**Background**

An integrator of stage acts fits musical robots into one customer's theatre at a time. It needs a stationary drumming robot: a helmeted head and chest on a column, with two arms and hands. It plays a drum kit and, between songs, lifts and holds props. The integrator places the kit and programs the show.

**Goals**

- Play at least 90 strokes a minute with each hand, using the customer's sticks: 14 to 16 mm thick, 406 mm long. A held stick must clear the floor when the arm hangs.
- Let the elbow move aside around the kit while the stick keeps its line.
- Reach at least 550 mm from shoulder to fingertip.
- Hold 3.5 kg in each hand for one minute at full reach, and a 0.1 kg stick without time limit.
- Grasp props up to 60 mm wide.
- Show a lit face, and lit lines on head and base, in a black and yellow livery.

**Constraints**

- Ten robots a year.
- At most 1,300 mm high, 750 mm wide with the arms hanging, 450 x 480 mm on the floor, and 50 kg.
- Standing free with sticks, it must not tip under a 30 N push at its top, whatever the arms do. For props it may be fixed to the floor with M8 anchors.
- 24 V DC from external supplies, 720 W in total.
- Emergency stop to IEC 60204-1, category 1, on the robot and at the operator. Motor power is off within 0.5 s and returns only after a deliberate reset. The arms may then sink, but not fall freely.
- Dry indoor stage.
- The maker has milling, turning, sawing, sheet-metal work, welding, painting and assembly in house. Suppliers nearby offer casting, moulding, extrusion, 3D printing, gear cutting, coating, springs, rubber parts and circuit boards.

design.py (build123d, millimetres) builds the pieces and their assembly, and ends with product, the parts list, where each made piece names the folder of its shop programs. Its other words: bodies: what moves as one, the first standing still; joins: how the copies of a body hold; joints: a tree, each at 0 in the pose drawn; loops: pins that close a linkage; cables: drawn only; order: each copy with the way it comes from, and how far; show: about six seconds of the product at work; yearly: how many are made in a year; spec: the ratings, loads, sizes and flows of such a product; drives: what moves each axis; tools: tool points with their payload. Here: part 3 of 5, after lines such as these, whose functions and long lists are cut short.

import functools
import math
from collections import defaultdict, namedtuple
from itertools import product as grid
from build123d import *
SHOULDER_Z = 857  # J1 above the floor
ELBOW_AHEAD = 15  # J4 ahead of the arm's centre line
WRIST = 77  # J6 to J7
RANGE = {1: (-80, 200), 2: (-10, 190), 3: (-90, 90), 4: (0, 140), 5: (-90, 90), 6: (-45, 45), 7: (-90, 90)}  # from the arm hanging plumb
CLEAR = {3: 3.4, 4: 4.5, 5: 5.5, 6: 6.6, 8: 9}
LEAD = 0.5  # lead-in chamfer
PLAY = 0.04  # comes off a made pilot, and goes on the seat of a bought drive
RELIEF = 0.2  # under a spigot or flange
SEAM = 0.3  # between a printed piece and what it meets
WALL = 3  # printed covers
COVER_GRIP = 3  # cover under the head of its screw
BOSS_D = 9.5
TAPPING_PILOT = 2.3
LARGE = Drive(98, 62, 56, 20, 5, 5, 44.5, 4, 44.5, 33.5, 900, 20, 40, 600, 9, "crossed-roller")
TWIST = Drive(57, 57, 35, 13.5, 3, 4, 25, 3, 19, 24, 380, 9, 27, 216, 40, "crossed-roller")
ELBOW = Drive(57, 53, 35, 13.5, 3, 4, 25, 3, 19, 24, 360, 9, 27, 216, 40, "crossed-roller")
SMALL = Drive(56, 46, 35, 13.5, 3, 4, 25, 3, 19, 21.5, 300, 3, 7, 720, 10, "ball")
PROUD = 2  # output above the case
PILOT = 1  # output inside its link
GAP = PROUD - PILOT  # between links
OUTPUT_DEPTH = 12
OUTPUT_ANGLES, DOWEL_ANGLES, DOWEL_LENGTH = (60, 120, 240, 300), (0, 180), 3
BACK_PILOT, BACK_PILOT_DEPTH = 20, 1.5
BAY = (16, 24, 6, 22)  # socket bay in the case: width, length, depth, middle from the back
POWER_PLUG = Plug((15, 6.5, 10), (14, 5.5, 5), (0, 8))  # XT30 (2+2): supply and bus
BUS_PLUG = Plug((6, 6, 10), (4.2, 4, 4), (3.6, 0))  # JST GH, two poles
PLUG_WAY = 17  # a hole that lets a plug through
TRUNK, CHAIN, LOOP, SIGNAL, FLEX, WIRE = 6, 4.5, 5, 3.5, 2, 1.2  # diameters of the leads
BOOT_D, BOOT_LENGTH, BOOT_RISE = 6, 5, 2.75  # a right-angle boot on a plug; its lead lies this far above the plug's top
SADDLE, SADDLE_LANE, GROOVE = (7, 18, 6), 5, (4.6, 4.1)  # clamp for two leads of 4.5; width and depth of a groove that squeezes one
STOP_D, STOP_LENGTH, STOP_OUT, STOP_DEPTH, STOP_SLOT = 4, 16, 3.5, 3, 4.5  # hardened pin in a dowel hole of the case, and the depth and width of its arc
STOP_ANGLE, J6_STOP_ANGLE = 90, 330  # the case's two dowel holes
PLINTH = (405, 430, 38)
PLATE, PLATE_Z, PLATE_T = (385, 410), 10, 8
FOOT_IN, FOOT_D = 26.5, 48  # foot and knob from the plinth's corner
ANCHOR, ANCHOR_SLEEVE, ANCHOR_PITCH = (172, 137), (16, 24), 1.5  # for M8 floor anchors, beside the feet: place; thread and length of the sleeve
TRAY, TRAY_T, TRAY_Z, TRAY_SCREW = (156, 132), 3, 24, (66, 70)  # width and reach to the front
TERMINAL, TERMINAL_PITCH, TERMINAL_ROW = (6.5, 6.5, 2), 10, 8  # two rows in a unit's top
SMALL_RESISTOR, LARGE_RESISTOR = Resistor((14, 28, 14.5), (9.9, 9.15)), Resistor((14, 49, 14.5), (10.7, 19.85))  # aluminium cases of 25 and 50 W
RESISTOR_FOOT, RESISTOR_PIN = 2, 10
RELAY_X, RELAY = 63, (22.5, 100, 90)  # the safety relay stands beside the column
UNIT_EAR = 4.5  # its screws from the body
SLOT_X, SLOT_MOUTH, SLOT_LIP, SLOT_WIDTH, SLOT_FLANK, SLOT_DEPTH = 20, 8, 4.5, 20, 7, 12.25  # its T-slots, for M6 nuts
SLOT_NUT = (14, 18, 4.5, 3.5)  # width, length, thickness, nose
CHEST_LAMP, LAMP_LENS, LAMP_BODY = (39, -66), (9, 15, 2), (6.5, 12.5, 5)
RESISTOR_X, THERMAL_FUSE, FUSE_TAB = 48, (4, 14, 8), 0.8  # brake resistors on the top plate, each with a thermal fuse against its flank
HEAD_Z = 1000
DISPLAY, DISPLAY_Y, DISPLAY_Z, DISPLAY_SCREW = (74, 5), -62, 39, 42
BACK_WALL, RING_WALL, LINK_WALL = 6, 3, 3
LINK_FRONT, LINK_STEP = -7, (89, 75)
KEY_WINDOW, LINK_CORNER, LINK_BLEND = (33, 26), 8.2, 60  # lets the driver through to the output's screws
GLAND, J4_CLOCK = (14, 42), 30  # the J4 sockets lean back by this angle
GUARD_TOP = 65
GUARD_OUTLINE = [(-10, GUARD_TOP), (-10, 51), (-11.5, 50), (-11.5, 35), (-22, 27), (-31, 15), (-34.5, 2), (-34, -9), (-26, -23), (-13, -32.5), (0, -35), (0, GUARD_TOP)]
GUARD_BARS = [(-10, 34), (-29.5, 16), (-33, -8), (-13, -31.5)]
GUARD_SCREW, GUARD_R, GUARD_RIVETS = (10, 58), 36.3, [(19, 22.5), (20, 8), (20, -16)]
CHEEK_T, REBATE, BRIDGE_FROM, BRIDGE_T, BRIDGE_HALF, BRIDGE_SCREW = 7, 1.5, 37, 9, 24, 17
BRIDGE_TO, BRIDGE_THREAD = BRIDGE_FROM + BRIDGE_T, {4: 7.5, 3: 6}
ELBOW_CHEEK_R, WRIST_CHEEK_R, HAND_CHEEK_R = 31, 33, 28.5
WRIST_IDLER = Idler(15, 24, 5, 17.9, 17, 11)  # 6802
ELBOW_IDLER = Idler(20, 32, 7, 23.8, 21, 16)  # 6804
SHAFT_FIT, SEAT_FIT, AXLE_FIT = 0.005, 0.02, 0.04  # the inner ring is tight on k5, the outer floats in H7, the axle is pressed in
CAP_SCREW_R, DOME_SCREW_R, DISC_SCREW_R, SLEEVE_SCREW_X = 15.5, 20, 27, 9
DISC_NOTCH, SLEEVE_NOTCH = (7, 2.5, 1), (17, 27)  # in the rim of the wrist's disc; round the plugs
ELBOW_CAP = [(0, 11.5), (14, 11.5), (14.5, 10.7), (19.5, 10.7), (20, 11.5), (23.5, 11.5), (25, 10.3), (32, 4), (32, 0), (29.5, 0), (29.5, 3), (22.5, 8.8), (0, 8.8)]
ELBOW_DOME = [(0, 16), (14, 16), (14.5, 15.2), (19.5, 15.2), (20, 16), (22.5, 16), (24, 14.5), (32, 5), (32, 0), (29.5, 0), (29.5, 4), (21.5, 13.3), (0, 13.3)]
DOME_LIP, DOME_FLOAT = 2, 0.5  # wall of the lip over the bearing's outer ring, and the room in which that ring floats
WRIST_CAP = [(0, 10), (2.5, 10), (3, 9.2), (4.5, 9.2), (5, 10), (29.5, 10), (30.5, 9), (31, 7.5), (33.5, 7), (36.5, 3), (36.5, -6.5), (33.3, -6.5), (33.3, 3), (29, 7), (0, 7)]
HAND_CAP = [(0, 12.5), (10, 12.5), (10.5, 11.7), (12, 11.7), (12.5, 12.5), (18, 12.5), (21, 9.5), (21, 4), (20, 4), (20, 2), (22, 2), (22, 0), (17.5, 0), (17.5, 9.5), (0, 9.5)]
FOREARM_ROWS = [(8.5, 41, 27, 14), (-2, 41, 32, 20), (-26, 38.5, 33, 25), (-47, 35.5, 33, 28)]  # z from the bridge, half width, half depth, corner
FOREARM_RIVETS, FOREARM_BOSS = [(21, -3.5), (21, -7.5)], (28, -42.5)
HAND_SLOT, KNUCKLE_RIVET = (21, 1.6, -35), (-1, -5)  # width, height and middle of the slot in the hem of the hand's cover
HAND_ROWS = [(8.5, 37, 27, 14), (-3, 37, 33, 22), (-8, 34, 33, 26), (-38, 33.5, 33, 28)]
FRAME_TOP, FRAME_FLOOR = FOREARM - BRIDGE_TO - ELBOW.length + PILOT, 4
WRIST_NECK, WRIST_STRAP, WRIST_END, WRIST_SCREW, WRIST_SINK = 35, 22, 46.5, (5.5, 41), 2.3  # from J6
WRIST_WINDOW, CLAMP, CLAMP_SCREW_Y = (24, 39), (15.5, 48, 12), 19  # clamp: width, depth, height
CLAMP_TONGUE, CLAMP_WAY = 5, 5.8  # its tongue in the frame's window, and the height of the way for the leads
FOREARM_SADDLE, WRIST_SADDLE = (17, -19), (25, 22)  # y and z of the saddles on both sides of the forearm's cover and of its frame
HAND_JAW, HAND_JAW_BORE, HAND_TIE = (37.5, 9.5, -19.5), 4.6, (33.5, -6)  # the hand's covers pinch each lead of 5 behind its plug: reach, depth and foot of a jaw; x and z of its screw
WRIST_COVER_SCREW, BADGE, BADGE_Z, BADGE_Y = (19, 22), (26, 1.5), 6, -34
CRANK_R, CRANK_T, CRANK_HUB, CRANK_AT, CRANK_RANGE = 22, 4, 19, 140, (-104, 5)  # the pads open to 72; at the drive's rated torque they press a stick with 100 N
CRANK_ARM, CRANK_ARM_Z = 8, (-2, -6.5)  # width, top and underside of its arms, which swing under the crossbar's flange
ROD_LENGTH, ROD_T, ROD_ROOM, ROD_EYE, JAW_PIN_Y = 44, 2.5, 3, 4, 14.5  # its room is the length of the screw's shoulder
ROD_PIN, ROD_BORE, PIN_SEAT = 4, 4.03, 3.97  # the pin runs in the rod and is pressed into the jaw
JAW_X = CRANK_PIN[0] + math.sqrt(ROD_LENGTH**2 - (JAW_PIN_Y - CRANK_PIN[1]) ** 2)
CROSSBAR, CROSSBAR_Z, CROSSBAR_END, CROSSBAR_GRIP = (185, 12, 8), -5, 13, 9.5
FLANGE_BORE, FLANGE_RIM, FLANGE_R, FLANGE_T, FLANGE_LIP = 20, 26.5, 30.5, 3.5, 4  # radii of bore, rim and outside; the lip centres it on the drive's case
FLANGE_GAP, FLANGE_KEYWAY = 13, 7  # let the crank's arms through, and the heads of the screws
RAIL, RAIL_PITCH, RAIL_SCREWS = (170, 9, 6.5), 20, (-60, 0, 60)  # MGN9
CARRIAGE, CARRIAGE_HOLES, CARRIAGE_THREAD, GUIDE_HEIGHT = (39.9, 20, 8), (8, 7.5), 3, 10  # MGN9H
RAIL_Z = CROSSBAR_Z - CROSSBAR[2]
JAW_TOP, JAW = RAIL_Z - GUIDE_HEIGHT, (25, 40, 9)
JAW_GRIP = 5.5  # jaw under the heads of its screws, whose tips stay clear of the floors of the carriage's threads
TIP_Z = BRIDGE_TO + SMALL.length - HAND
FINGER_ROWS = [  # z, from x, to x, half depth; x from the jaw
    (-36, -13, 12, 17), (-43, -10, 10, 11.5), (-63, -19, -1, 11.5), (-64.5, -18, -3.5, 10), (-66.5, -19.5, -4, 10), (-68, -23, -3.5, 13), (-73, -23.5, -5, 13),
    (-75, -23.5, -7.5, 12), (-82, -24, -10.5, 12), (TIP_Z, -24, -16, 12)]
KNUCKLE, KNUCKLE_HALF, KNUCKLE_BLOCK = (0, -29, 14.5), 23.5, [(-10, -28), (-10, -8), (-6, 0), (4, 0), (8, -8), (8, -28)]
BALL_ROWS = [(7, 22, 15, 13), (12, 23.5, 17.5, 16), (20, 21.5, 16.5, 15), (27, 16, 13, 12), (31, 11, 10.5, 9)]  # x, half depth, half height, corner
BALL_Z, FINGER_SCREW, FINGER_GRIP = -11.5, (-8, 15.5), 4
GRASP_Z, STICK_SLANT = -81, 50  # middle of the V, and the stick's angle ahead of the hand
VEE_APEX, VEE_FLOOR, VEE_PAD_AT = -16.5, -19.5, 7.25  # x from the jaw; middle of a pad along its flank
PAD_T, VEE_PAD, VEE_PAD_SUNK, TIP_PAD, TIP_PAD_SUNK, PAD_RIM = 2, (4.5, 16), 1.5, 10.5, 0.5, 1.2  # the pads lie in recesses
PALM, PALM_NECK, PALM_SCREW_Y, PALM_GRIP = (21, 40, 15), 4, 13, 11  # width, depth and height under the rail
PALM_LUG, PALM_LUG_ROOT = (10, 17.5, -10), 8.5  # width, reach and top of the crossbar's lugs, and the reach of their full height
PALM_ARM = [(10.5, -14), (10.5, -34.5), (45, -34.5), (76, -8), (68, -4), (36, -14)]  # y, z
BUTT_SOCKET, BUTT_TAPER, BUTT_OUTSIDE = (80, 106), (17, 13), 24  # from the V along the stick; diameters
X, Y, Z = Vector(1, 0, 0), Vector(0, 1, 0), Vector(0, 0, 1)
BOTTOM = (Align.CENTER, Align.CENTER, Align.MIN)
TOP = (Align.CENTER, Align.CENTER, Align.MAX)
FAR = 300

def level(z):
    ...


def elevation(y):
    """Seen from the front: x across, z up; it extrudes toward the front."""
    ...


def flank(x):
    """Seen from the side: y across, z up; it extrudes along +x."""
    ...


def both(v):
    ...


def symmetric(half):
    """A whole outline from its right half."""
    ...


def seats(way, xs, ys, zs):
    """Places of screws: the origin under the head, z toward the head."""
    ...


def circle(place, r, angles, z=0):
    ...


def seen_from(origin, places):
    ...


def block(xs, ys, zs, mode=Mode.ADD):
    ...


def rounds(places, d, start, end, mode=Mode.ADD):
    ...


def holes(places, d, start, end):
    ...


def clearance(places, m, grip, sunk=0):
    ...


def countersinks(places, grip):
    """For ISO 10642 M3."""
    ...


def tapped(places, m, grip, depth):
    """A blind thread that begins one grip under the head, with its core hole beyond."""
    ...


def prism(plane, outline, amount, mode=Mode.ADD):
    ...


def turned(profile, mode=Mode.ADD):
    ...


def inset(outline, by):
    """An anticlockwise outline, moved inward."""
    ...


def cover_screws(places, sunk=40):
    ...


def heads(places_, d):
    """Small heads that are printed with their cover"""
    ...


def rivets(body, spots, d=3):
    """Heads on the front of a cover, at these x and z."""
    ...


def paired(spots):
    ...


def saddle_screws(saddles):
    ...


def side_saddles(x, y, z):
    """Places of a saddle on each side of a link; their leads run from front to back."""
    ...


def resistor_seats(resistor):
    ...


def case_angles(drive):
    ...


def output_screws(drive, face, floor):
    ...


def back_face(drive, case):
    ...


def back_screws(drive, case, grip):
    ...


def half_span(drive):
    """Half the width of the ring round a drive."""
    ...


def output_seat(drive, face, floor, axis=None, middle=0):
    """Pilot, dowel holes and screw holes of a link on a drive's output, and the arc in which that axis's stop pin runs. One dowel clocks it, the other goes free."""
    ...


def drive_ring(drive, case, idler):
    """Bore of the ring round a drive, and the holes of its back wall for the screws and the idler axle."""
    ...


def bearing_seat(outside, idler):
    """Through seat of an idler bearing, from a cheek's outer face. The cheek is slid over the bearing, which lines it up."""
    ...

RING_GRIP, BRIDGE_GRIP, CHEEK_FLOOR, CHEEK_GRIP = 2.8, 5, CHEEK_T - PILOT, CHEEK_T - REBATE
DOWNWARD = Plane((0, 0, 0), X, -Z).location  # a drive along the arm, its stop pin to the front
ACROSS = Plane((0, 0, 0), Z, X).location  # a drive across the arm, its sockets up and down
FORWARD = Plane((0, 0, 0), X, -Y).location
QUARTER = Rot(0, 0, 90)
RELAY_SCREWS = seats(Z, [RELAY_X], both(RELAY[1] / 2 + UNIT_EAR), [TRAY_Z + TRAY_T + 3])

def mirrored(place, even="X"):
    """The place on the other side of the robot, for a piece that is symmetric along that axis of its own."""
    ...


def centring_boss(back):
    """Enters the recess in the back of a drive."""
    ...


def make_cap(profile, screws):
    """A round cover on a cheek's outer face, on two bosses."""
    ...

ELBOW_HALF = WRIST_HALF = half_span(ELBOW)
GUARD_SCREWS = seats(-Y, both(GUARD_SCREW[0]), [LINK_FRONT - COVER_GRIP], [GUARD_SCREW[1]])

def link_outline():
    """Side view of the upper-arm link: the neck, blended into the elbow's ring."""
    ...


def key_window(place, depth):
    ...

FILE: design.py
def make_elbow_guard():
    """Wraps the front of the upper-arm link and the elbow's ring; origin on J4."""
    half = ELBOW_HALF + SEAM
    with BuildPart() as p:
        prism(flank(-ELBOW_HALF), GUARD_OUTLINE, 2 * ELBOW_HALF)
        rivets(p.part, paired(GUARD_RIVETS), 2.4)
        for s in both(1):
            with BuildSketch(flank(s * (ELBOW_HALF - 2.5) - 2.5)):
                Circle(GUARD_R)
                Rectangle(FAR, FAR, align=(Align.MIN, Align.CENTER), mode=Mode.SUBTRACT)
            extrude(amount=5)
            prism(flank(s * (half + 1) - 1.5), [(-10, GUARD_TOP), (-10, 43), (4, 35), (34, 35), (37, GUARD_TOP)], 3)
            prism(flank(s * (half + 4) - 2), [(-11.5, 51), (-11.5, 43.5), (4, 35), (4, 51)], 4)
            block((s * 19, s * 21), (-9, -11.5), (51, GUARD_TOP))
        block(both(half + 3), (-9, -11.5), (45, 51))
        rounds([Pos(0, y, z) * ACROSS for y, z in GUARD_BARS], 4.4, -22, 22)
        extrude(flank(-half) * offset(link_outline(), SEAM, mode=Mode.PRIVATE), 2 * half, dir=X, mode=Mode.SUBTRACT)
        block(both(half), (LINK_FRONT, FAR), (30, FAR), Mode.SUBTRACT)
        with BuildSketch(flank(-FAR / 2)):
            with Locations((GLAND[0] + 20, GLAND[1] - 2)):
                SlotCenterToCenter(40, 19)
        extrude(amount=FAR, mode=Mode.SUBTRACT)
        rounds(GUARD_SCREWS, BOSS_D, -COVER_GRIP, -1)
        cover_screws(GUARD_SCREWS)
    return p.part


# ---------------------------------------------------------------- forks: a cheek on the output, a cheek on the idler, and the bridge for the next drive
CAP_SCREWS = circle(Location(), CAP_SCREW_R, (90, 270), COVER_GRIP)
DISC_SCREWS = circle(Location(), DISC_SCREW_R, (90, 270), COVER_GRIP)
REAR_CAP_SCREWS = [QUARTER * s for s in CAP_SCREWS]  # the back of the wrist takes the elbow's small cap, which leaves room for the leads
DOME_SCREWS = circle(Location(), DOME_SCREW_R, (90, 270), COVER_GRIP)
J5_CASE, GRIP_CASE = Pos(0, 0, -ELBOW.length) * DOWNWARD, Pos(0, 0, -SMALL.length) * DOWNWARD  # under their bridges
SLEEVE_SCREWS = seats(-Y, both(SLEEVE_SCREW_X), [-BRIDGE_HALF - COVER_GRIP], [BRIDGE_T / 2])
BOOT_R = ELBOW.d / 2 - BAY[2] + POWER_PLUG.body[2] + BOOT_RISE  # from a drive's axis to a lead that leaves its bay by a boot
FOREARM_SEAT = BOOT_R - CHAIN / 2
FOREARM_SADDLES = side_saddles(FOREARM_SEAT, *FOREARM_SADDLE)

HAND_TIE_SCREW, HAND_TIE_PILOT = seats(-Y, both(-HAND_TIE[0]), [-COVER_GRIP], [HAND_TIE[1]])


def cheek_outside(half, side):
    return Plane((side * (half + GAP + CHEEK_T), 0, 0), Z, X * side).location


def cheek_screws(half, side, behind):
    return seats(X * side, [side * (half + GAP + CHEEK_T)], [behind + y for y in both(BRIDGE_SCREW)], [-BRIDGE_FROM - BRIDGE_T / 2])


def make_cheek(drive, radius, behind, axis=None, middle=0, idler=None, cap_screws=CAP_SCREWS):
    """Origin on the joint's axis, in the middle of the arm; it lies on the output, or on an idler, where its rebate has room to let it settle."""
    half, side = half_span(drive), -1 if idler else 1
    inner, outside = side * (half + GAP), cheek_outside(half, side)
    foot = [(behind + y, z) for y, z in ((-BRIDGE_HALF, -BRIDGE_FROM), (-BRIDGE_HALF, -BRIDGE_TO), (BRIDGE_HALF, -BRIDGE_TO), (BRIDGE_HALF, -BRIDGE_FROM))]
    touch = lambda y, z, turn: Vector(radius, 0).rotate(Axis.Z, math.degrees(math.atan2(z, y) + turn * math.acos(radius / math.hypot(y, z))))
    with BuildPart() as p:
        with BuildSketch(flank(inner)):
            Circle(radius)
            Polygon(touch(*foot[0], -1), *foot, touch(*foot[-1], 1), align=None)
            if behind:
                fillet(vertices().sort_by_distance((*foot[0], 0))[0], 6.5)
        extrude(amount=side * CHEEK_T)
        block((inner, inner + side * REBATE), both(FAR), (-BRIDGE_FROM + (RELIEF if idler else 0), -FAR), Mode.SUBTRACT)
        if idler:
            bearing_seat(outside, idler)
        else:
            output_seat(drive, Pos(half + PROUD, 0, 0) * ACROSS, CHEEK_FLOOR, axis, middle)
        clearance(cheek_screws(half, side, behind), 4, CHEEK_GRIP)
        holes([outside * s for s in cap_screws], 3, 0, -COVER_GRIP - CHEEK_T)
    return p.part


@functools.cache
def make_elbow_cheek_left():
    return make_cheek(ELBOW, ELBOW_CHEEK_R, ELBOW_AHEAD, 4, STOP_ANGLE - J4_CLOCK + sum(RANGE[4]) / 2)


@functools.cache
def make_elbow_idler_cheek_left():
    return make_cheek(ELBOW, ELBOW_CHEEK_R, ELBOW_AHEAD, idler=ELBOW_IDLER, cap_screws=DOME_SCREWS)


def make_hand_cheek():
    return make_cheek(ELBOW, HAND_CHEEK_R, 0, 7, STOP_ANGLE)


def make_hand_idler_cheek():
    return make_cheek(ELBOW, HAND_CHEEK_R, 0, idler=WRIST_IDLER)


def bridge_threads(half):
    """Seats of the cheeks' screws, and of the covers'."""
    return seen_from(Pos(0, 0, -BRIDGE_TO), cheek_screws(half, 1, 0) + cheek_screws(half, -1, 0)), SLEEVE_SCREWS + [Rot(0, 0, 180) * s for s in SLEEVE_SCREWS]


def make_bridge(half, drive, case):
    """Origin in the face that carries the next drive."""
    with BuildPart() as p:
        block(both(half + GAP + REBATE), both(BRIDGE_HALF), (0, BRIDGE_T))
        centring_boss(back_face(drive, case))
        holes([Location()], 14, -FAR, FAR)
        clearance(back_screws(drive, case, BRIDGE_GRIP), 3, BRIDGE_GRIP, BRIDGE_T)
        tapped(bridge_threads(half)[0], 4, CHEEK_GRIP, BRIDGE_THREAD[4])
        tapped(bridge_threads(half)[1], 3, COVER_GRIP, BRIDGE_THREAD[3])
    return p.part


def make_elbow_bridge():
    return make_bridge(ELBOW_HALF, ELBOW, J5_CASE)


def make_hand_bridge():
    return make_bridge(WRIST_HALF, SMALL, GRIP_CASE)


def axle_profile(idler, waist):
    """From the pilot in the back of the drive, by the waist that is pressed into the ring, to the bearing's seat."""
    bore, pilot, seat = idler.axle_bore / 2, BACK_PILOT / 2 - 0.1, (idler.bore + SHAFT_FIT) / 2
    start, end = RELIEF - BACK_PILOT_DEPTH, BACK_WALL + GAP + CHEEK_T
    return [(bore, start), (pilot, start), (pilot, 0), *waist, (seat, end - idler.width), (seat, end - LEAD), (seat - LEAD, end), (bore, end)]


AXLE_SHOULDER = BACK_WALL + GAP + CHEEK_T - WRIST_IDLER.width
AXLE_R, ELBOW_AXLE_R, ELBOW_COLLAR_R = (WRIST_IDLER.axle + AXLE_FIT) / 2, (ELBOW_IDLER.axle + AXLE_FIT) / 2, ELBOW_IDLER.axle / 2 + 1
AXLE_PROFILE = axle_profile(WRIST_IDLER, [(AXLE_R, 0), (AXLE_R, AXLE_SHOULDER - 0.3), (AXLE_R - 0.3, AXLE_SHOULDER)])
ELBOW_AXLE_PROFILE = axle_profile(ELBOW_IDLER, [(ELBOW_AXLE_R, 1), (ELBOW_AXLE_R, BACK_WALL), (ELBOW_COLLAR_R, BACK_WALL), (ELBOW_COLLAR_R, BACK_WALL + GAP)])


def make_idler_axle():  # pressed in from the drive's side
    with BuildPart() as p:
        turned(AXLE_PROFILE)
    return p.part


def make_elbow_axle():  # pressed in from outside, up to its collar
    with BuildPart() as p:
        turned(ELBOW_AXLE_PROFILE)
    return p.part


def make_elbow_cap():
    return make_cap(ELBOW_CAP, CAP_SCREWS)


def make_elbow_dome():
    """On the elbow's inner side; its lip keeps the idler bearing on the axle."""
    room, ceiling = ELBOW_IDLER.outside + 1, ELBOW_DOME[-1][1]
    with BuildPart() as p:
        add(make_cap(ELBOW_DOME, DOME_SCREWS))
        rounds([Location()], room, DOME_FLOAT, ceiling)
        holes([Location()], room - 2 * DOME_LIP, 0, ceiling)
        holes([Location()], room, 0, DOME_FLOAT)
    return p.part


def make_hand_cap():
    return make_cap(HAND_CAP, CAP_SCREWS)


def sleeve_body(rows, wall=0):
    return Solid.make_loft([(level(z) * RectangleRounded(2 * (x - wall), 2 * (y - wall), r - wall, mode=Mode.PRIVATE)).face().outer_wire() for z, x, y, r in rows], ruled=True)


def sleeve(outer, inner, half):
    """The front half of a cover round a drive that hangs under a bridge."""
    add(outer)
    add(inner, mode=Mode.SUBTRACT)
    block(both(half - 4), (-BRIDGE_HALF, -BRIDGE_HALF - COVER_GRIP), (0.5, BRIDGE_T - LEAD))
    for s in both(1):
        block((s * (half - 4), s * FAR), both(FAR), (-0.5, FAR), Mode.SUBTRACT)
    block(both(FAR), (-BRIDGE_HALF, FAR), (-0.5, FAR), Mode.SUBTRACT)
    cover_screws(SLEEVE_SCREWS)
    split(bisect_by=elevation(-SEAM / 2))


def forearm_sleeve(outer, inner):
    sleeve(outer, inner, ELBOW_HALF)
    with BuildSketch(flank(-FAR / 2)) as notch:
        with Locations((0, -BAY[3])):
            RectangleRounded(*SLEEVE_NOTCH, 2)
    extrude(notch.sketch, FAR, dir=X, mode=Mode.SUBTRACT)


def make_forearm_cover():
    outer, inner = sleeve_body(FOREARM_ROWS), sleeve_body(FOREARM_ROWS, 2.5)
    with BuildPart() as p:
        with BuildSketch(elevation(-31)):  # U-shaped rib
            with Locations((0, -44)):
                SlotOverall(60, 23, rotation=90)
                SlotOverall(50, 15, rotation=90, mode=Mode.SUBTRACT)
            with Locations((0, FOREARM_ROWS[-1][0])):
                Rectangle(FAR, FAR, align=(Align.CENTER, Align.MAX), mode=Mode.SUBTRACT)
        extrude(amount=4)
        forearm_sleeve(outer, inner)
        rivets(outer, paired(FOREARM_RIVETS), 2.4)
        rivets(outer, paired([FOREARM_BOSS]), 6)
    return p.part


def make_forearm_cover_back():
    """Drawn as the front half is; a seat for a saddle is sunk in each side."""
    (y, z), (outer, inner, skin) = FOREARM_SADDLE, [sleeve_body(FOREARM_ROWS, wall) for wall in (0, 2.5, 1)]
    with BuildPart() as pads:
        block(both(FAR), (-SLEEVE_NOTCH[0] / 2, -y - SADDLE[0]), [z + v for v in both(SADDLE[1] / 2 + WALL)])
        add(skin, mode=Mode.INTERSECT)
        holes([Location()], ELBOW.d + 1, 0, -FAR)
    with BuildPart() as p:
        forearm_sleeve(outer, inner)
        add(pads.part)
        for s in both(1):
            block((s * FOREARM_SEAT, s * FAR), both(FAR), [z + v for v in both(SADDLE[1] / 2 + SEAM)], Mode.SUBTRACT)
        holes(side_saddles(FOREARM_SEAT, -y, z), TAPPING_PILOT, 0, -8)
    return p.part


def make_hand_cover():
    """Its jaws meet those of the other half, and one screw through each half draws them shut on the leads."""
    outer, inner = sleeve_body(HAND_ROWS), sleeve_body(HAND_ROWS, 2.5)
    (reach, depth, foot), (wide, thick, high) = HAND_JAW, POWER_PLUG.body
    z, top = POWER_PLUG.apart[1] - BAY[3], SMALL.d / 2 - BAY[2] + high + SEAM
    boss = Solid.make_cylinder(BOSS_D / 2, FAR, Plane(HAND_TIE_SCREW))
    with BuildPart() as p:
        for x in both(14):
            prism(flank(x - 2), [(-25, 8.5), (-27, 8.5), (-31, 4.5), (-35.5, -2), (-35.5, -6), (-33.8, -9), (-33.8, -33), (-29, -36)], 4)
        block(both(14), (-30, -35), (-2, -5))
        block(both(10), (-31, -34), (-16, -18))
        sleeve(outer, inner.cut(boss), WRIST_HALF)
        with BuildSketch(elevation(1 - HAND_ROWS[-1][2])):
            with Locations((0, HAND_SLOT[2])):
                SlotOverall(*HAND_SLOT[:2])
        extrude(amount=1, mode=Mode.SUBTRACT)
        for s in both(1):
            jaw = [(SMALL.d / 2 + 1, -1), (reach, -1), (reach, foot + 2), (reach - 4, foot - 1), (SMALL.d / 2 + 1, foot - 1)]
            prism(elevation(0), [(s * x, v) for x, v in jaw], depth)
        block(both(top), both(wide / 2 + SEAM), [z + v for v in both(thick / 2 + SEAM)], Mode.SUBTRACT)
        holes([Pos(0, 0, z) * ACROSS], HAND_JAW_BORE, -FAR, FAR)
        cover_screws([HAND_TIE_SCREW])
        holes([HAND_TIE_PILOT], TAPPING_PILOT, -COVER_GRIP, depth - COVER_GRIP - 1.5)
    return p.part


# ================================================================ wrist
# J5, J6 and J7 take the elbow's 40:1 drive: the payload on the long wrist asks 7 to 11 Nm of them
J5_OUTPUT = Pos(0, 0, FRAME_TOP - PILOT) * DOWNWARD * QUARTER
J6_CASE = Pos(0, -ELBOW_HALF - PROUD, 0) * FORWARD
J7_CASE = Pos(WRIST_HALF + PROUD, 0, 0) * ACROSS
WRIST_R = ELBOW_HALF + GAP + REBATE
SOCKET_SLOT_Y = ELBOW_HALF - BACK_WALL - BAY[3] + BAY[1] / 2
CLAMP_PLACE = Pos(WRIST_HALF, 0, WRIST - WRIST_NECK - LEAD - CLAMP[2] / 2)
WRIST_SADDLES = side_saddles(ELBOW.d / 2 + RING_WALL, *WRIST_SADDLE)
SADDLE_THREADS = (saddle_screws(WRIST_SADDLES), 3, SADDLE[2], 7)
CLAMP_SCREWS = seats(X, [COVER_GRIP], both(CLAMP_SCREW_Y), [0])
WRIST_COVER_SCREWS = seats(-Y, both(WRIST_COVER_SCREW[0]), [-WRIST_R - COVER_GRIP], [WRIST_COVER_SCREW[1]])


def wrist_outside(side):
    return Plane((0, -side * (ELBOW_HALF + GAP + CHEEK_T), 0), X, -Y * side).location


def wrist_screws(side):
    return [wrist_outside(side) * Pos(x, -side * WRIST_SCREW[1], -WRIST_SINK) for x in both(WRIST_SCREW[0])]


def make_forearm_frame():
    """From the output of J5 to the ring round the J6 drive; origin on J6."""
    ring = ELBOW.d / 2 + RING_WALL
    with BuildPart() as p:
        with BuildSketch(elevation(ELBOW_HALF)) as outline:
            Circle(ring)
            Rectangle(2 * ring, FRAME_TOP, align=(Align.CENTER, Align.MIN))
            chamfer(outline.vertices().group_by(Axis.Y)[-1], 3)
        extrude(amount=2 * ELBOW_HALF)
        drive_ring(ELBOW, J6_CASE, WRIST_IDLER)
        block(both(FAR), (-FAR, SOCKET_SLOT_Y), both(PLUG_WAY / 2), Mode.SUBTRACT)  # round the plugs
        output_seat(ELBOW, J5_OUTPUT, FRAME_FLOOR, 5)
        key_window(J5_OUTPUT * Rot(0, 0, -90) * Pos(0, 0, FRAME_FLOOR), FAR)
        tapped(*SADDLE_THREADS)
    return p.part


def make_wrist_cheek(side=1):
    """Origin on J6; side 1 is in front, on the output, and -1 behind, on the idler."""
    inner, outside = -side * (ELBOW_HALF + GAP), wrist_outside(side)
    with BuildPart() as p:
        with BuildSketch(elevation(inner)) as outline:
            Circle(WRIST_CHEEK_R)
            Rectangle(2 * WRIST_STRAP, WRIST_END, align=(Align.CENTER, Align.MAX))
            fillet(outline.vertices().filter_by(lambda v: 1 - WRIST_END < v.Y < -1), 7)
        extrude(amount=side * CHEEK_T)
        block(both(FAR), (inner, inner - side * REBATE), (-WRIST_NECK + (0 if side > 0 else RELIEF), -FAR), Mode.SUBTRACT)
        if side > 0:
            output_seat(ELBOW, J6_CASE, CHEEK_FLOOR, 6, J6_STOP_ANGLE)
        else:
            bearing_seat(outside, WRIST_IDLER)
        with BuildSketch(Plane(outside * Pos(0, -side * WRIST_SCREW[1], 0))):
            SlotCenterToCenter(2 * WRIST_SCREW[0], 8.5)
        extrude(amount=-WRIST_SINK, mode=Mode.SUBTRACT)
        clearance(wrist_screws(side), 4, CHEEK_GRIP)
        holes([outside * s for s in (DISC_SCREWS if side > 0 else REAR_CAP_SCREWS)], 3, 0, -COVER_GRIP - CHEEK_T)
    return p.part


def make_wrist_idler_cheek():
    return make_wrist_cheek(-1)


def make_wrist_cap():
    with BuildPart() as p:
        add(make_cap(WRIST_CAP, DISC_SCREWS))
        block(both(WRIST_STRAP + 3), (0, -FAR), (0, -FAR), Mode.SUBTRACT)
        with Locations(*circle(Location(), WRIST_CAP[7][0] + 1, (0, 90, 180), WRIST_CAP[8][1])):
            Box(DISC_NOTCH[1], DISC_NOTCH[0], 2 * DISC_NOTCH[2], mode=Mode.SUBTRACT)
    return p.part


def wrist_outline():
    with BuildSketch() as s:
        Circle(WRIST_R)
        Rectangle(2 * WRIST_R, WRIST - WRIST_NECK, align=(Align.CENTER, Align.MIN))
        chamfer(s.vertices().filter_by(lambda v: v.Y > WRIST_R), LEAD)
    return s.sketch


WRIST_THREADS = [(seen_from(Pos(0, 0, -WRIST), wrist_screws(1) + wrist_screws(-1)), 4, CHEEK_GRIP - WRIST_SINK, 8), (WRIST_COVER_SCREWS, 3, COVER_GRIP, 6)]


def make_wrist_frame():
    """Between the wrist cheeks, round the J7 drive; origin on J7."""
    width, top = WRIST_WINDOW
    with BuildPart() as p:
        extrude(flank(-WRIST_HALF) * wrist_outline(), 2 * WRIST_HALF, dir=X)
        drive_ring(ELBOW, J7_CASE, WRIST_IDLER)
        for x, bottom in ((-WRIST_HALF, top - 17), (BACK_WALL - WRIST_HALF, 0)):  # the drive slides in with its angled plugs on, and two leads leave on each side
            with BuildSketch(flank(x)):
                with Locations((0, top)):
                    RectangleRounded(width, top - bottom, LINK_CORNER, align=(Align.CENTER, Align.MAX))
            extrude(amount=2 * WRIST_HALF, mode=Mode.SUBTRACT)
        for thread in WRIST_THREADS:
            tapped(*thread)
        tapped([Rot(0, 0, a) * CLAMP_PLACE * s for a in (0, 180) for s in CLAMP_SCREWS], 3, COVER_GRIP, 6.5)
    return p.part


def make_cable_clamp():
    """Holds two leads where they enter the wrist frame, and keeps them off its edges; origin in the frame's face."""
    (width, depth, height), apart, z = CLAMP, 2 * BUS_PLUG.apart[0], BOOT_R - CLAMP_PLACE.position.Z
    with BuildPart() as p:
        with BuildSketch(flank(-CLAMP_TONGUE)):  # a cable tie binds both leads to this tongue; the tie is not drawn
            with Locations((0, z)):
                SlotCenterToCenter(apart, CLAMP_WAY + 2.6)
                Rectangle(FAR, FAR, align=(Align.CENTER, Align.MIN), mode=Mode.SUBTRACT)
        extrude(amount=CLAMP_TONGUE)
        block((-CLAMP_TONGUE, 1.5 - CLAMP_TONGUE), both(apart / 2), (z, z - CLAMP_WAY / 2 - 2.3))
        block((0, width), both(depth / 2), both(height / 2))
        chamfer(p.edges().filter_by(Axis.Z).group_by(Axis.X)[-1], 5)
        for y in both(depth / 2):
            holes([Pos(0, y + math.copysign(0.4, y), 2.5) * ACROSS], 2.4, 0, width)
        block((2, width), both(14), (1.5 - height / 2, height), Mode.SUBTRACT)
        with BuildSketch(flank(-CLAMP_TONGUE)):
            with Locations((0, z)):
                SlotCenterToCenter(apart, CLAMP_WAY)
                Rectangle(CLAMP_WAY, height, align=(Align.CENTER, Align.MIN))
        extrude(amount=CLAMP_TONGUE + 2, mode=Mode.SUBTRACT)
        cover_screws(CLAMP_SCREWS)
    return p.part


def make_wrist_cover():
    """On the front of the wrist frame, with the badge's bezel; origin on J7."""
    top = WRIST - WRIST_END - LEAD
    with BuildPart() as p:
        with BuildSketch(flank(-WRIST_HALF)):
            Circle(WRIST_R + COVER_GRIP)
            Rectangle(2 * (WRIST_R + COVER_GRIP), top, align=(Align.CENTER, Align.MIN))
        extrude(amount=2 * WRIST_HALF)
        rounds([Pos(0, BADGE_Y - 1.5, BADGE_Z) * FORWARD], BADGE[0] + 5, 0, -10)
        for x in both(14):
            with BuildSketch(flank(x - 2)):
                Circle(WRIST_R + 5)
                with Locations((0, -17)):
                    Rectangle(FAR, FAR, align=(Align.CENTER, Align.MIN), mode=Mode.SUBTRACT)
            extrude(amount=4)
        rounds([Pos(0, -28, -19) * ACROSS], 4, -14, 14)
        extrude(flank(-FAR / 2) * wrist_outline(), FAR, dir=X, mode=Mode.SUBTRACT)
        block(both(FAR), (-4, FAR), both(FAR), Mode.SUBTRACT)
        block(both(FAR), both(FAR), (top, FAR), Mode.SUBTRACT)
        holes([Pos(0, BADGE_Y, BADGE_Z) * FORWARD], BADGE[0] + 2 * SEAM, 0, 5)
        cover_screws(WRIST_COVER_SCREWS)
    return p.part


def make_badge():
    with BuildPart() as p:
        Cylinder(BADGE[0] / 2, BADGE[1], align=BOTTOM)
        chamfer(p.edges().sort_by(Axis.Z)[-1], 0.6)
    return p.part


# ================================================================ gripper
CRANK_SEATS = circle(DOWNWARD, CRANK_R, DOWEL_ANGLES, -CRANK_ARM_Z[1])
CROSSBAR_SCREWS = circle(DOWNWARD, SMALL.case_r, case_angles(SMALL)[::3], CROSSBAR_GRIP - PROUD)
FLANGE_SCREWS = circle(DOWNWARD, SMALL.case_r, [a for a in case_angles(SMALL) if a % 180], FLANGE_T - PROUD)
RAIL_SCREW_SEATS = seats(-Z, RAIL_SCREWS, [0], [RAIL_Z - 3])
PALM_TOP = RAIL_Z - RAIL[2]
PALM_SCREWS = seats(-Z, [0], both(PALM_SCREW_Y), [PALM_TOP - PALM_GRIP])
STICK = Pos(0, 0, GRASP_Z) * Rot(-STICK_SLANT, 0, 0)  # z points to the butt
VEE_PADS = [STICK * Pos(VEE_APEX, 0, 0) * Rot(0, 0, s * 135) * Pos(VEE_PAD_AT, 0, 0) * Rot(-s * 90, 0, 0) * Pos(0, 0, -VEE_PAD_SUNK) for s in both(1)]
TIP_PAD_PLACE = Plane((FINGER_ROWS[-1][1] + TIP_PAD_SUNK, FINGER_ROWS[-1][3] - PAD_RIM, TIP_Z + PAD_RIM), -Y - Z, -X).location
JAW_SCREWS = seats(-Z, both(CARRIAGE_HOLES[0]), both(CARRIAGE_HOLES[1]), [JAW_TOP - JAW_GRIP])
FINGER_SCREWS = seats(-Z, FINGER_SCREW[:1], both(FINGER_SCREW[1]), [JAW_TOP - JAW[2] - FINGER_GRIP])
JAW_POST_TOP, ROD_Z = CRANK_ARM_Z[1] - ROD_ROOM, CRANK_ARM_Z[1] - ROD_ROOM / 2


def make_crank():
    top, under = CRANK_ARM_Z
    with BuildPart() as p:
        rounds([Location()], 2 * CRANK_HUB, PILOT, top)
        with BuildSketch(level(top)) as outline:
            Circle(CRANK_HUB)
            SlotCenterToCenter(2 * CRANK_R, CRANK_ARM)
            fillet(outline.vertices().filter_by(lambda v: CRANK_HUB - 1 < abs(v.X) < CRANK_HUB and abs(v.Y) > 1), 3.2)
        extrude(amount=-top - CRANK_T)
        with BuildSketch(level(-CRANK_T)):
            with Locations(*[(x, 0) for x in both((CRANK_HUB + 1 + CRANK_R) / 2)]):
                SlotCenterToCenter(CRANK_R - CRANK_HUB - 1, CRANK_ARM)
        extrude(amount=under + CRANK_T)
        output_seat(SMALL, DOWNWARD, CRANK_T)
        countersinks(output_screws(SMALL, DOWNWARD, CRANK_T), CRANK_T)
        holes(CRANK_SEATS, 3, 0, under - top)
    return p.part


def make_rod():
    """The link from the crank to a jaw; origin in the crank's eye."""
    with BuildPart() as p:
        with BuildSketch():
            with Locations((ROD_LENGTH / 2, 0)):
                SlotCenterToCenter(ROD_LENGTH, 2 * ROD_EYE)
            with Locations((0, 0), (ROD_LENGTH, 0)):
                Circle(ROD_BORE / 2, mode=Mode.SUBTRACT)
        extrude(amount=ROD_T)
    return p.part


def make_crossbar():
    """Carries the rail under a flange on all six threads of the drive's case; its ends keep the carriages on the rail, and two lugs beside the rail carry the palm."""
    length, width, height = CROSSBAR
    end, stop, low, seat = length / 2, RAIL[0] / 2 + 0.5, RAIL_Z - RAIL[2], (SMALL.d + PLAY) / 2
    half = [(end - CROSSBAR_END, CROSSBAR_Z), (end - CROSSBAR_END, CROSSBAR_Z + 1.5), (end, CROSSBAR_Z + 1.5), (end, low), (stop, low), (stop, RAIL_Z)]
    with BuildPart() as p:
        turned([(FLANGE_BORE, CROSSBAR_Z), (FLANGE_R, CROSSBAR_Z), (FLANGE_R, PROUD + FLANGE_LIP), (seat + LEAD, PROUD + FLANGE_LIP), (seat, PROUD + FLANGE_LIP - LEAD), (seat, PROUD), (FLANGE_BORE, PROUD)])
        with BuildSketch(level(CROSSBAR_Z)) as sweep:  # room for the crank's arms
            Circle(FLANGE_RIM)
            Rectangle(FAR, width, mode=Mode.SUBTRACT)
            fillet(sweep.vertices().filter_by(lambda v: abs(v.X) > 1), 3.2)
        extrude(amount=PROUD - FLANGE_T - CROSSBAR_Z, mode=Mode.SUBTRACT)
        block(both(FLANGE_GAP / 2), both(FAR), both(FAR), Mode.SUBTRACT)
        holes(FLANGE_SCREWS, FLANGE_KEYWAY, 0, FAR)
        countersinks(FLANGE_SCREWS, FLANGE_T)
        prism(elevation(width / 2), symmetric(half), width)
        with BuildSketch(elevation(width / 2)):
            for z, depth in ((CROSSBAR_Z - 3.5, 9), (low + 5, 4.5)):
                with Locations(*[(x, z) for x in both(end)]):
                    SlotOverall(2 * depth, 3.2)
        extrude(amount=width, mode=Mode.SUBTRACT)
        with BuildSketch(level(RAIL_Z)) as lugs:
            Rectangle(2 * FLANGE_BORE, width)
            Rectangle(PALM_LUG[0], 2 * PALM_LUG[1])
            fillet(lugs.vertices().filter_by(lambda v: abs(v.X) < PALM_LUG[0] and abs(v.Y) < width), 3.2)
        extrude(amount=height)
        for s in both(1):
            block(both(FLANGE_BORE / 2), (s * PALM_LUG_ROOT, s * FLANGE_BORE), (PALM_LUG[2], CROSSBAR_Z), Mode.SUBTRACT)
        for s in both(1):
            block(both(PALM_LUG[0] / 2), (s * (RAIL[1] / 2 + SEAM), s * PALM_LUG[1]), (RAIL_Z, PALM_TOP))
        holes(PALM_SCREWS, 4, 0, -FAR)
        clearance(CROSSBAR_SCREWS, 3, CROSSBAR_GRIP, height)
        holes(RAIL_SCREW_SEATS, 3, 0, -3 - height)
    return p.part


def make_palm():
    """The round seat between the fingers, and behind it the arm with the socket for a stick's butt; origin as the crossbar's."""
    (width, depth, height), (mouth, floor) = PALM, BUTT_SOCKET
    with BuildPart() as p:
        with BuildSketch(level(PALM_TOP - height)):
            SlotOverall(depth, width, rotation=90)
        extrude(amount=height - PALM_NECK)
        chamfer(p.faces().sort_by(Axis.Z)[0].edges(), 1)
        block(both(PALM_LUG[0] / 2), both(PALM_LUG[1]), (PALM_TOP, PALM_TOP - PALM_NECK))
        prism(flank(-width / 2), PALM_ARM, width)
        rounds([STICK], BUTT_OUTSIDE, mouth, floor + WALL)
        block(both(PALM_LUG[0] / 2 + SEAM), both(PALM_LUG[1] + SEAM), (PALM_TOP, 0), Mode.SUBTRACT)
        block(both(FAR), both(RAIL[1] / 2 + SEAM), (PALM_TOP - SEAM, 0), Mode.SUBTRACT)
        holes([STICK], BUTT_TAPER[0] + 2, 0, mouth)
        with Locations(STICK * Pos(0, 0, mouth)):
            Cone(BUTT_TAPER[0] / 2, BUTT_TAPER[1] / 2, floor - mouth, align=BOTTOM, mode=Mode.SUBTRACT)
            Cone(BUTT_TAPER[0] / 2 + 1, BUTT_TAPER[0] / 2 - 1, 3, align=BOTTOM, mode=Mode.SUBTRACT)
        holes([STICK], 6, floor, FAR)  # to push a stick out
        clearance(PALM_SCREWS, 4, PALM_GRIP, height)
    return p.part


def make_jaw():
    """Under a carriage, with the post for its rod's pin; origin over the carriage's middle."""
    with BuildPart() as p:
        block(both(JAW[0] / 2), both(JAW[1] / 2), (JAW_TOP, JAW_TOP - JAW[2]))
        block(both(ROD_EYE + 1), (JAW_PIN_Y - ROD_EYE, JAW[1] / 2), (JAW_TOP, JAW_POST_TOP))
        holes([Pos(0, JAW_PIN_Y, JAW_POST_TOP)], PIN_SEAT, 0, -9)
        holes([Pos(0, JAW_PIN_Y, JAW_POST_TOP)], ROD_PIN - 0.2, 0, -10)
        clearance(JAW_SCREWS, 3, JAW_GRIP, JAW[2])
        holes(FINGER_SCREWS, 4, 0, -FINGER_GRIP - JAW[2])
    return p.part


def pad_outline(tip, grown=0):
    """The pad at a fingertip, or one in a flank of the V."""
    reach = TIP_PAD / math.sqrt(2)
    with BuildSketch() as s:
        if tip:
            Polygon(*inset([(0, 0), (reach, reach), (-reach, reach)], -grown), align=None)
        else:
            Rectangle(VEE_PAD[0] + 2 * grown, VEE_PAD[1] + 2 * grown)
        fillet(s.vertices(), 0.8 + grown)
    return s.sketch


@functools.cache
def make_finger():
    """Knuckle, the shoulder that slides along the crossbar, and two segments that curve inward, with the V for a stick; origin as the jaw's."""
    x, z, r = KNUCKLE  # knuckle and segments look jointed, but are one rigid piece
    with BuildPart() as p:
        for height, x0, x1, half in FINGER_ROWS:
            with BuildSketch(level(height)):
                with Locations(((x0 + x1) / 2, 0)):
                    RectangleRounded(x1 - x0, 2 * half, min((x1 - x0) / 4, 1 if height < -67 else 5))
        loft(ruled=True)
        for along, half, high, corner in BALL_ROWS:
            with BuildSketch(flank(along)):
                with Locations((0, BALL_Z)):
                    RectangleRounded(2 * half, 2 * high, corner)
        loft()
        with BuildPart():
            rounds([Pos(x, 0, z) * FORWARD], 2 * r, -KNUCKLE_HALF + 1, KNUCKLE_HALF - 1)
            chamfer(edges().filter_by(GeomType.CIRCLE), 3)
        prism(elevation(KNUCKLE_HALF + 0.5), KNUCKLE_BLOCK, 2 * KNUCKLE_HALF + 1)
        with BuildSketch(elevation(KNUCKLE_HALF + 0.5), elevation(-KNUCKLE_HALF + 0.3)):
            with Locations((-1, -15)):
                RectangleRounded(13, 13, 2)
                Circle(3.5, mode=Mode.SUBTRACT)
        extrude(amount=0.8, mode=Mode.SUBTRACT)
        heads([s for way in both(1) for s in seats(Y * way, KNUCKLE_RIVET[:1], [way * (KNUCKLE_HALF + 0.5)], KNUCKLE_RIVET[1:])], 5)
        block((-FAR, JAW[0] / 2 + SEAM), both(JAW[1] / 2 + SEAM), (JAW_TOP - JAW[2], FAR), Mode.SUBTRACT)
        block(both(CARRIAGE[0] / 2 + 0.5), both(CARRIAGE[1] / 2 + 0.5), (JAW_TOP - 0.5, FAR), Mode.SUBTRACT)
        block(both(FAR), both(CROSSBAR[1] / 2 + 1), (RAIL_Z - RAIL[2] - 1, FAR), Mode.SUBTRACT)
        holes([Pos(-JAW_X, 0, CROSSBAR_Z - 0.5)], 2 * FLANGE_R + 4, 0, FAR)  # clears the crossbar's flange
        clearance(FINGER_SCREWS, 4, FINGER_GRIP, 9)
        prism(Plane(STICK * Pos(0, 0, -30)), [(x, s * (VEE_APEX - x)) for x, s in ((VEE_FLOOR, -1), (VEE_FLOOR, 1), (2 * VEE_APEX, 1), (2 * VEE_APEX, -1))], 60, Mode.SUBTRACT)
        for place in (*VEE_PADS, TIP_PAD_PLACE):
            extrude(place * pad_outline(place is TIP_PAD_PLACE, 0.1), PAD_T, dir=Plane(place).z_dir, mode=Mode.SUBTRACT)
    return p.part


def make_finger_pad():
    with BuildPart() as p:
        extrude(pad_outline(True), PAD_T)
    return p.part


def make_stick_pad():
    with BuildPart() as p:
        extrude(pad_outline(False), PAD_T)
    return p.part


# ================================================================ bought parts
def bay_places(drive):
    """Floors of the socket bays in a drive's case."""
    angles = [90] if drive is LARGE else [0, 180]
    return [Rot(0, 0, a) * Plane((drive.d / 2 - BAY[2], 0, BAY[3] - drive.length), Y, X).location for a in angles]


def socket_place(drive, bay, k, plug=POWER_PLUG):
    """A bay has two sockets of each kind: k is -1 or 1."""
    return bay_places(drive)[bay] * Pos(k * plug.apart[0], k * plug.apart[1])


def back_socket(drive):
    return back_face(drive, Location()) * Pos(0, 0, -BACK_PILOT_DEPTH)


def plug_nose(plug, grown=0):
    """Its outline; two cut corners key it."""
    x, y, cut = plug.nose[0] / 2 + grown, plug.nose[1] / 2 + grown, plug.nose[1] / 4
    return [(-x, -y), (x - cut, -y), (x, cut - y), (x, y - cut), (x - cut, y), (-x, y)]


def make_plug(plug):
    """z = 0 on the socket's mouth."""
    with BuildPart() as p:
        with BuildSketch():
            RectangleRounded(*plug.body[:2], 2)
        extrude(amount=plug.body[2])
        prism(Plane.XY, plug_nose(plug, 0.01), -plug.nose[2])
    return p.part

def make_boot():
    """z = 0 on the plug's top; the lead leaves along x."""
    r = BOOT_D / 2
    with BuildPart() as p:
        with BuildSketch(flank(-r)):
            with Locations((0, BOOT_RISE - r)):
                SlotCenterToCenter(BOOT_D, BOOT_D, rotation=90)
        extrude(amount=r + BOOT_LENGTH)
        split(bisect_by=Plane.XY)
    return p.part


def stop_pin_place(drive, angle=STOP_ANGLE):
    return Rot(0, 0, angle) * Pos(drive.stop_r, 0, STOP_OUT - PROUD - STOP_LENGTH)


def drive_threads(drive):
    """Tapped holes of the case, and of the output."""
    depth = 10 if drive is LARGE else 7
    front = circle(Pos(0, 0, -PROUD), drive.case_r, case_angles(drive))
    return ([(s, drive.case_m, depth) for s in front + back_screws(drive, Location(), 0)],
            [(s, drive.output_m, depth + 1) for s in output_screws(drive, Location(), 0)])


def make_drive_case(drive):
    """Motor, planetary gear, encoders and driver in one case, with keyed XT30 (2+2) sockets in its side and its back, and JST GH sockets for the bus alone."""
    r, back = drive.d / 2, -drive.length
    with BuildPart() as p:
        turned([(0, back + BACK_PILOT_DEPTH), (BACK_PILOT / 2, back + BACK_PILOT_DEPTH), (BACK_PILOT / 2, back), (r - 1, back), (r, back + 1),
                *[q for z in (back + 8, -12) for q in ((r, z), (r - 0.6, z + 0.4), (r, z + 0.8))], (r, -PROUD - LEAD), (r - LEAD, -PROUD),
                (drive.pilot / 2 + 0.05, -PROUD), (drive.pilot / 2 + 0.05, -OUTPUT_DEPTH), (0, -OUTPUT_DEPTH)])
        for s, m, depth in drive_threads(drive)[0]:
            holes([s], m, 0, -depth)
        holes([stop_pin_place(drive, a) for a in (STOP_ANGLE, J6_STOP_ANGLE)], STOP_D + 0.02, 0, STOP_LENGTH)
        with Locations(*bay_places(drive)):
            Box(BAY[0], BAY[1], BAY[2] + 1, align=BOTTOM, mode=Mode.SUBTRACT)
        sockets = [(socket_place(drive, bay, k, plug), plug) for bay in range(len(bay_places(drive))) for k in both(1) for plug in (POWER_PLUG, BUS_PLUG)]
        for s, plug in [*sockets, (back_socket(drive), POWER_PLUG)]:
            prism(Plane(s), plug_nose(plug), -plug.nose[2] - 0.3, Mode.SUBTRACT)
    return p.part


def make_drive_output(drive):
    with BuildPart() as p:
        Cylinder(drive.pilot / 2, OUTPUT_DEPTH, align=TOP)
        chamfer(p.edges().sort_by(Axis.Z)[-1], 0.3)
        rounds(circle(Location(), drive.output_r, DOWEL_ANGLES), drive.dowel, 0, DOWEL_LENGTH)
        for s, m, depth in drive_threads(drive)[1]:
            holes([s], m, 0, -depth)
    return p.part


SCREW_HEADS = {  # diameter, height and key
    "ISO4762": {3: (5.5, 3, 2.5), 4: (7, 4, 3), 5: (8.5, 5, 4), 6: (10, 6, 5)},
    "ISO7380": {3: (5.7, 1.65, 2), 4: (7.6, 2.2, 2.5), 5: (9.5, 2.75, 3), 6: (10.5, 3.3, 4), 8: (14, 4.4, 5)},
    "ISO10642": {3: (6.72, 0, 2), 6: (13.44, 0, 4)}, "TAPPING": {2.9: (5.5, 2.4, 1.6)}}


def make_screw(standard, m, length):
    d, height, key = SCREW_HEADS[standard][m]
    r = d / 2
    head = {"ISO4762": [(m / 2, 0), (r, 0), (r, 0.9 * height), (0.9 * r, height)], "ISO10642": [(m / 2, m / 2 - r), (r, 0)],
            "ISO7380": [(m / 2, 0), (r, 0), (r, 0.15 * height), (0.8 * r, 0.6 * height), (0.45 * r, height)],
            "TAPPING": [(m / 2, 0), (r, 0), (r, 0.55 * height), (0.65 * r, height)]}[standard]
    point = (0.3, 2.3) if standard == "TAPPING" else (0.38 * m, 0.12 * m)
    with BuildPart() as p:
        turned([(0, -length), (point[0], -length), (m / 2, point[1] - length), *head, (0, height)])
        with BuildSketch(level(height)):
            RegularPolygon(key / 2, 6, major_radius=False)
        extrude(amount=-0.4 * m, mode=Mode.SUBTRACT)
    return p.part


def make_pin(d, length):
    with BuildPart() as p:
        Cylinder(d / 2, length, align=BOTTOM)
        chamfer(p.edges().filter_by(GeomType.CIRCLE), 0.3)
    return p.part


def make_ring(bore, outside, width):
    with BuildPart() as p:
        Cylinder(outside / 2, width, align=BOTTOM)
        Cylinder(bore / 2, width, align=BOTTOM, mode=Mode.SUBTRACT)
        chamfer(p.edges().filter_by(GeomType.CIRCLE), 0.3)
    return p.part


def make_inner_ring(idler):
    return make_ring(idler.bore, idler.inner_ring, idler.width)


def make_outer_ring(idler):
    return make_ring(idler.inner_ring + 0.1, idler.outside, idler.width)


def make_pillar(m, across, length, stud):
    """Hexagon spacer, male below and female above."""
    with BuildPart() as p:
        with BuildSketch():
            RegularPolygon(across / 2, 6, major_radius=False)
        extrude(amount=length)
        Cylinder(m / 2, stud, align=TOP)
        holes([Pos(0, 0, length)], m, 0, -min(length - 0.5, 3 * m))
    return p.part


def make_foot():
    with BuildPart() as p:
        turned([(0, 0), (FOOT_D / 2 - 2, 0), (FOOT_D / 2, 2), (FOOT_D / 2, 5.5), (FOOT_D / 2 - 2, 7.5), (7, 7.5), (7, PLATE_Z), (4, PLATE_Z), (4, PLINTH[2] + 9), (0, PLINTH[2] + 9)])
    return p.part


def make_knob(m, stud=0):
    """Star knob: a nut, or with a stud."""
    with BuildPart() as p:
        Cylinder(7, 3, align=BOTTOM)
        with BuildSketch(level(3)):
            Circle(10)
            with PolarLocations(11.5, 6):
                Circle(3.5, mode=Mode.SUBTRACT)
        extrude(amount=9)
        if stud:
            Cylinder(m / 2, stud, align=TOP)
        else:
            Cylinder(m / 2, 10.5, align=BOTTOM, mode=Mode.SUBTRACT)
    return p.part


def make_slot_nut():
    with BuildPart() as p:
        Box(*SLOT_NUT[:3], align=TOP)
        Box(SLOT_MOUTH - 0.4, SLOT_NUT[1], SLOT_NUT[3], align=BOTTOM)
        Hole(3)
    return p.part


def make_anchor_sleeve():
    """A hollow screw in the base plate. It is run down onto the floor, so that the anchor through it clamps the sleeve and does not bend the plate."""
    d, length = ANCHOR_SLEEVE
    with BuildPart() as p:
        Cylinder(d / 2, length - 5, align=BOTTOM)
        with BuildSketch(level(length - 5)):
            RegularPolygon(6.5, 6, major_radius=False)
        extrude(amount=5)
        Hole(CLEAR[8] / 2)
    return p.part


def make_unit(size):
    """A boxed unit with two ears, and two rows of terminals in its top."""
    with BuildPart() as p:
        Box(*size, align=BOTTOM)
        Box(size[0] + 4 * UNIT_EAR - 1, 12, 3, align=BOTTOM)
        with Locations((0, 0, size[2])), GridLocations(TERMINAL_PITCH, 2 * TERMINAL_ROW, round(size[0] / TERMINAL_PITCH), 2):
            Box(*TERMINAL, align=TOP, mode=Mode.SUBTRACT)
        holes(seats(Z, both(size[0] / 2 + UNIT_EAR), [0], [3]), CLEAR[3], 0, -3)
    return p.part


def make_safety_relay():
    """On a foot with two ears; its terminals are at both ends of its top."""
    with BuildPart() as p:
        Box(*RELAY, align=BOTTOM)
        Box(12, RELAY[1] + 4 * UNIT_EAR - 1, 3, align=BOTTOM)
        with Locations((0, 0, RELAY[2] - 8)), GridLocations(5, RELAY[1], 4, 2):
            Box(3.5, 4, 8, mode=Mode.SUBTRACT)
        holes(seen_from(Pos(RELAY_X, 0, TRAY_Z + TRAY_T), RELAY_SCREWS), CLEAR[3], 0, -3)
    return p.part


def make_resistor(resistor):
    """A ribbed aluminium case with two feet, and a terminal at each end."""
    width, length, height = resistor.body
    with BuildPart() as p:
        Box(*resistor.body, align=BOTTOM)
        with Locations((0, 0, height)), GridLocations(3.5, 0, 3, 1):
            Box(1.5, length, 3, mode=Mode.SUBTRACT)
        for s in both(1):
            block((0, s * width), (s * (resistor.screw[1] - 5), s * length / 2), (0, RESISTOR_FOOT))
        rounds([Pos(0, 0, height / 2) * FORWARD], 2, *both(length / 2 + RESISTOR_PIN))
        holes(resistor_seats(resistor), 3.2, 0, -RESISTOR_FOOT)
    return p.part


def make_thermal_fuse():
    """Origin in the hole of its tab, which lies under a screw of the brake resistor."""
    (thick, length, height), flank_x = THERMAL_FUSE, LARGE_RESISTOR.body[0] / 2 - LARGE_RESISTOR.screw[0]
    with BuildPart() as p:
        block(both(flank_x), (4, -6), (0, FUSE_TAB))
        block((flank_x, flank_x + thick), (-5, -5 - length), (0, height))
        Hole(1.6)
    return p.part


def make_stop_button():
    with BuildPart() as p:
        turned([(0, -40), (9.5, -40), (9.5, -12), (11, -12), (11, 0), (14.5, 0), (14.5, 8), (10, 8), (10, 16), (20, 16), (20, 23), (15, 28), (0, 30)])
    return p.part


def make_panel_socket(m):
    r = m / 2
    with BuildPart() as p:
        turned([(0, -18), (r - 1.5, -18), (r - 1.5, -10), (r, -10), (r, 0), (r + 2, 0), (r + 2, 2), (r, 2), (r, 8), (r - 1.5, 8), (r - 1.5, 0), (0, 0)])
        block(both(1), (r - 3, r - 1), (0, 8))  # key
    return p.part


def make_fuse_holder():
    with BuildPart() as p:
        turned([(0, -36), (6.5, -36), (6.5, -10), (8, -10), (8, 0), (9.5, 0), (9.5, 3), (7.5, 3), (7.5, 13), (6.5, 14), (0, 14)])
    return p.part


def make_chest_lamp():
    """z = 0 under its lens."""
    with BuildPart() as p:
        Box(*LAMP_LENS, align=BOTTOM)
        Box(*LAMP_BODY, align=TOP)
    return p.part


def make_panel_nut(m):
    with BuildPart() as p:
        with BuildSketch():
            RegularPolygon(m / 2 + 2, 6, major_radius=False)
            Circle(m / 2, mode=Mode.SUBTRACT)
        extrude(amount=3)
    return p.part


def make_box(size):
    with BuildPart() as p:
        Box(*size)
    return p.part


def make_display():
    with BuildPart() as p:
        Cylinder(DISPLAY[0] / 2, DISPLAY[1], align=BOTTOM)
        with BuildSketch():
            SlotCenterToCenter(2 * DISPLAY_SCREW, 8)
        extrude(amount=2)
        holes(seats(Z, both(DISPLAY_SCREW), [0], [2]), 3.2, 0, -2)
    return p.part


def make_gland():
    with BuildPart() as p:
        with BuildSketch():
            RegularPolygon(5.5, 6, major_radius=False)
        extrude(amount=3)
        turned([(0, -7), (4, -7), (4, 3), (5.5, 4), (5.5, 10), (4, 14), (0, 14)])
        Hole(2.5)
    return p.part


def make_grommet(hole, bore, wall):
    """z = 0 under its flange; the bead holds behind the wall."""
    r, end = hole / 2 + 0.02, -wall - 2
    with BuildPart() as p:
        turned([(bore / 2, end), (r - 0.5, end), (r + 0.6, -wall - 0.5), (r + 0.6, -wall), (r, -wall), (r, 0), (r + 1.2, 0), (r + 1.2, 1.2), (bore / 2 + 0.6, 1.2), (bore / 2, 0.6)])
    return p.part


def make_rail():
    """z = 0 on the crossbar."""
    with BuildPart() as p:
        Box(*RAIL, align=TOP)
        for y in both(RAIL[1] / 2):
            holes([Pos(0, y, -4.5) * ACROSS], 1.6, -FAR, FAR)
        places = seats(-Z, range(-4 * RAIL_PITCH, 5 * RAIL_PITCH, RAIL_PITCH), [0], [-3])
        holes(places, 3.5, 0, -3)
        holes(places, 6, 0, RAIL[2])
    return p.part


CARRIAGE_THREADS = seats(-Z, both(CARRIAGE_HOLES[0]), both(CARRIAGE_HOLES[1]), [-GUIDE_HEIGHT])


def make_carriage():
    with BuildPart() as p:
        with Locations((0, 0, -GUIDE_HEIGHT)):
            Box(*CARRIAGE, align=BOTTOM)
        block(both(FAR), both(RAIL[1] / 2 + 0.03), (0, -RAIL[2] - 0.03), Mode.SUBTRACT)
        rounds([Pos(0, y, -4.5) * ACROSS for y in both(RAIL[1] / 2)], 1.54, -CARRIAGE[0] / 2, CARRIAGE[0] / 2)
        holes(CARRIAGE_THREADS, 3, 0, -CARRIAGE_THREAD)
    return p.part


def make_shoulder_screw():
    """z = 0 under its shoulder."""
    with BuildPart() as p:
        turned([(0, -4), (1.5, -4), (1.5, 0), (ROD_PIN / 2 - 0.01, 0), (ROD_PIN / 2 - 0.01, ROD_ROOM), (3, ROD_ROOM), (3, ROD_ROOM + 3), (0, ROD_ROOM + 3)])
        with BuildSketch(level(ROD_ROOM + 3)):
            RegularPolygon(1, 6, major_radius=False)
        extrude(amount=-1.5, mode=Mode.SUBTRACT)
    return p.part


# ================================================================ where each copy stands, in the order of assembly
places, bodies, joins, order = defaultdict(list), defaultdict(list, frame=[]), [], []
benches = [order]
DRIVES = {"Shoulder drive": LARGE, "Twist drive": TWIST, "Elbow drive": ELBOW, "Wrist drive": SMALL}
PLUGS, IDLERS = {POWER_PLUG: "Drive plug", BUS_PLUG: "Bus plug"}, {WRIST_IDLER: "Idler", ELBOW_IDLER: "Elbow"}
SCREW_NAMES = {"Cap screw": "ISO4762", "Button screw": "ISO7380", "Countersunk screw": "ISO10642", "Tapping screw": "TAPPING"}


def copy(name, place, body):
    places[name].append(place)
    bodies[body].append(f"{name}-{len(places[name])}")
    return bodies[body][-1]


def step(copies, way, travel):
    benches[-1].append({"put": copies, "from": [round(v, 5) for v in way], "travel": travel} if way else {"put": copies})
    return copies[0]


def put(name, place, way=None, travel=60, body="frame"):
    return step([copy(name, place, body)], way, travel)


def fasten(name, seats_, body="frame", travel=30):
    """Screws, pins and nuts go in along their own axes; those that point the same way are one step."""
    ways, made = defaultdict(list), []
    for seat in seats_:
        made.append(copy(name, seat, body))
        ways[tuple(round(v, 5) for v in Plane(seat).z_dir)].append(made[-1])
    for way, copies in ways.items():
        step(copies, way, travel)
    return made


def start_group(name):
    benches[-1].append({"group": name, "steps": []})
    benches.append(benches[-1][-1]["steps"])


def put_group(way=None, travel=0, **path):
    benches.pop()
    step(["@" + benches[-1][-1]["group"]], way, travel)
    benches[-1][-1].update(path)


def join(a, b, how):
    joins.append([a, b, how])


def toward(frame, way):
    return (frame * Pos(*way)).position - frame.position


HANDS = {1: "left", -1: "right"}
CHEST, HEAD = Pos(0, 0, SHOULDER_Z), Pos(0, 0, HEAD_Z)
joints, loops, drives, tools, FRAMES, LEAD_ENDS = [], [], [], [], {}, {}


def handed(side, place, even="X"):
    return place if side > 0 else mirrored(place, even)
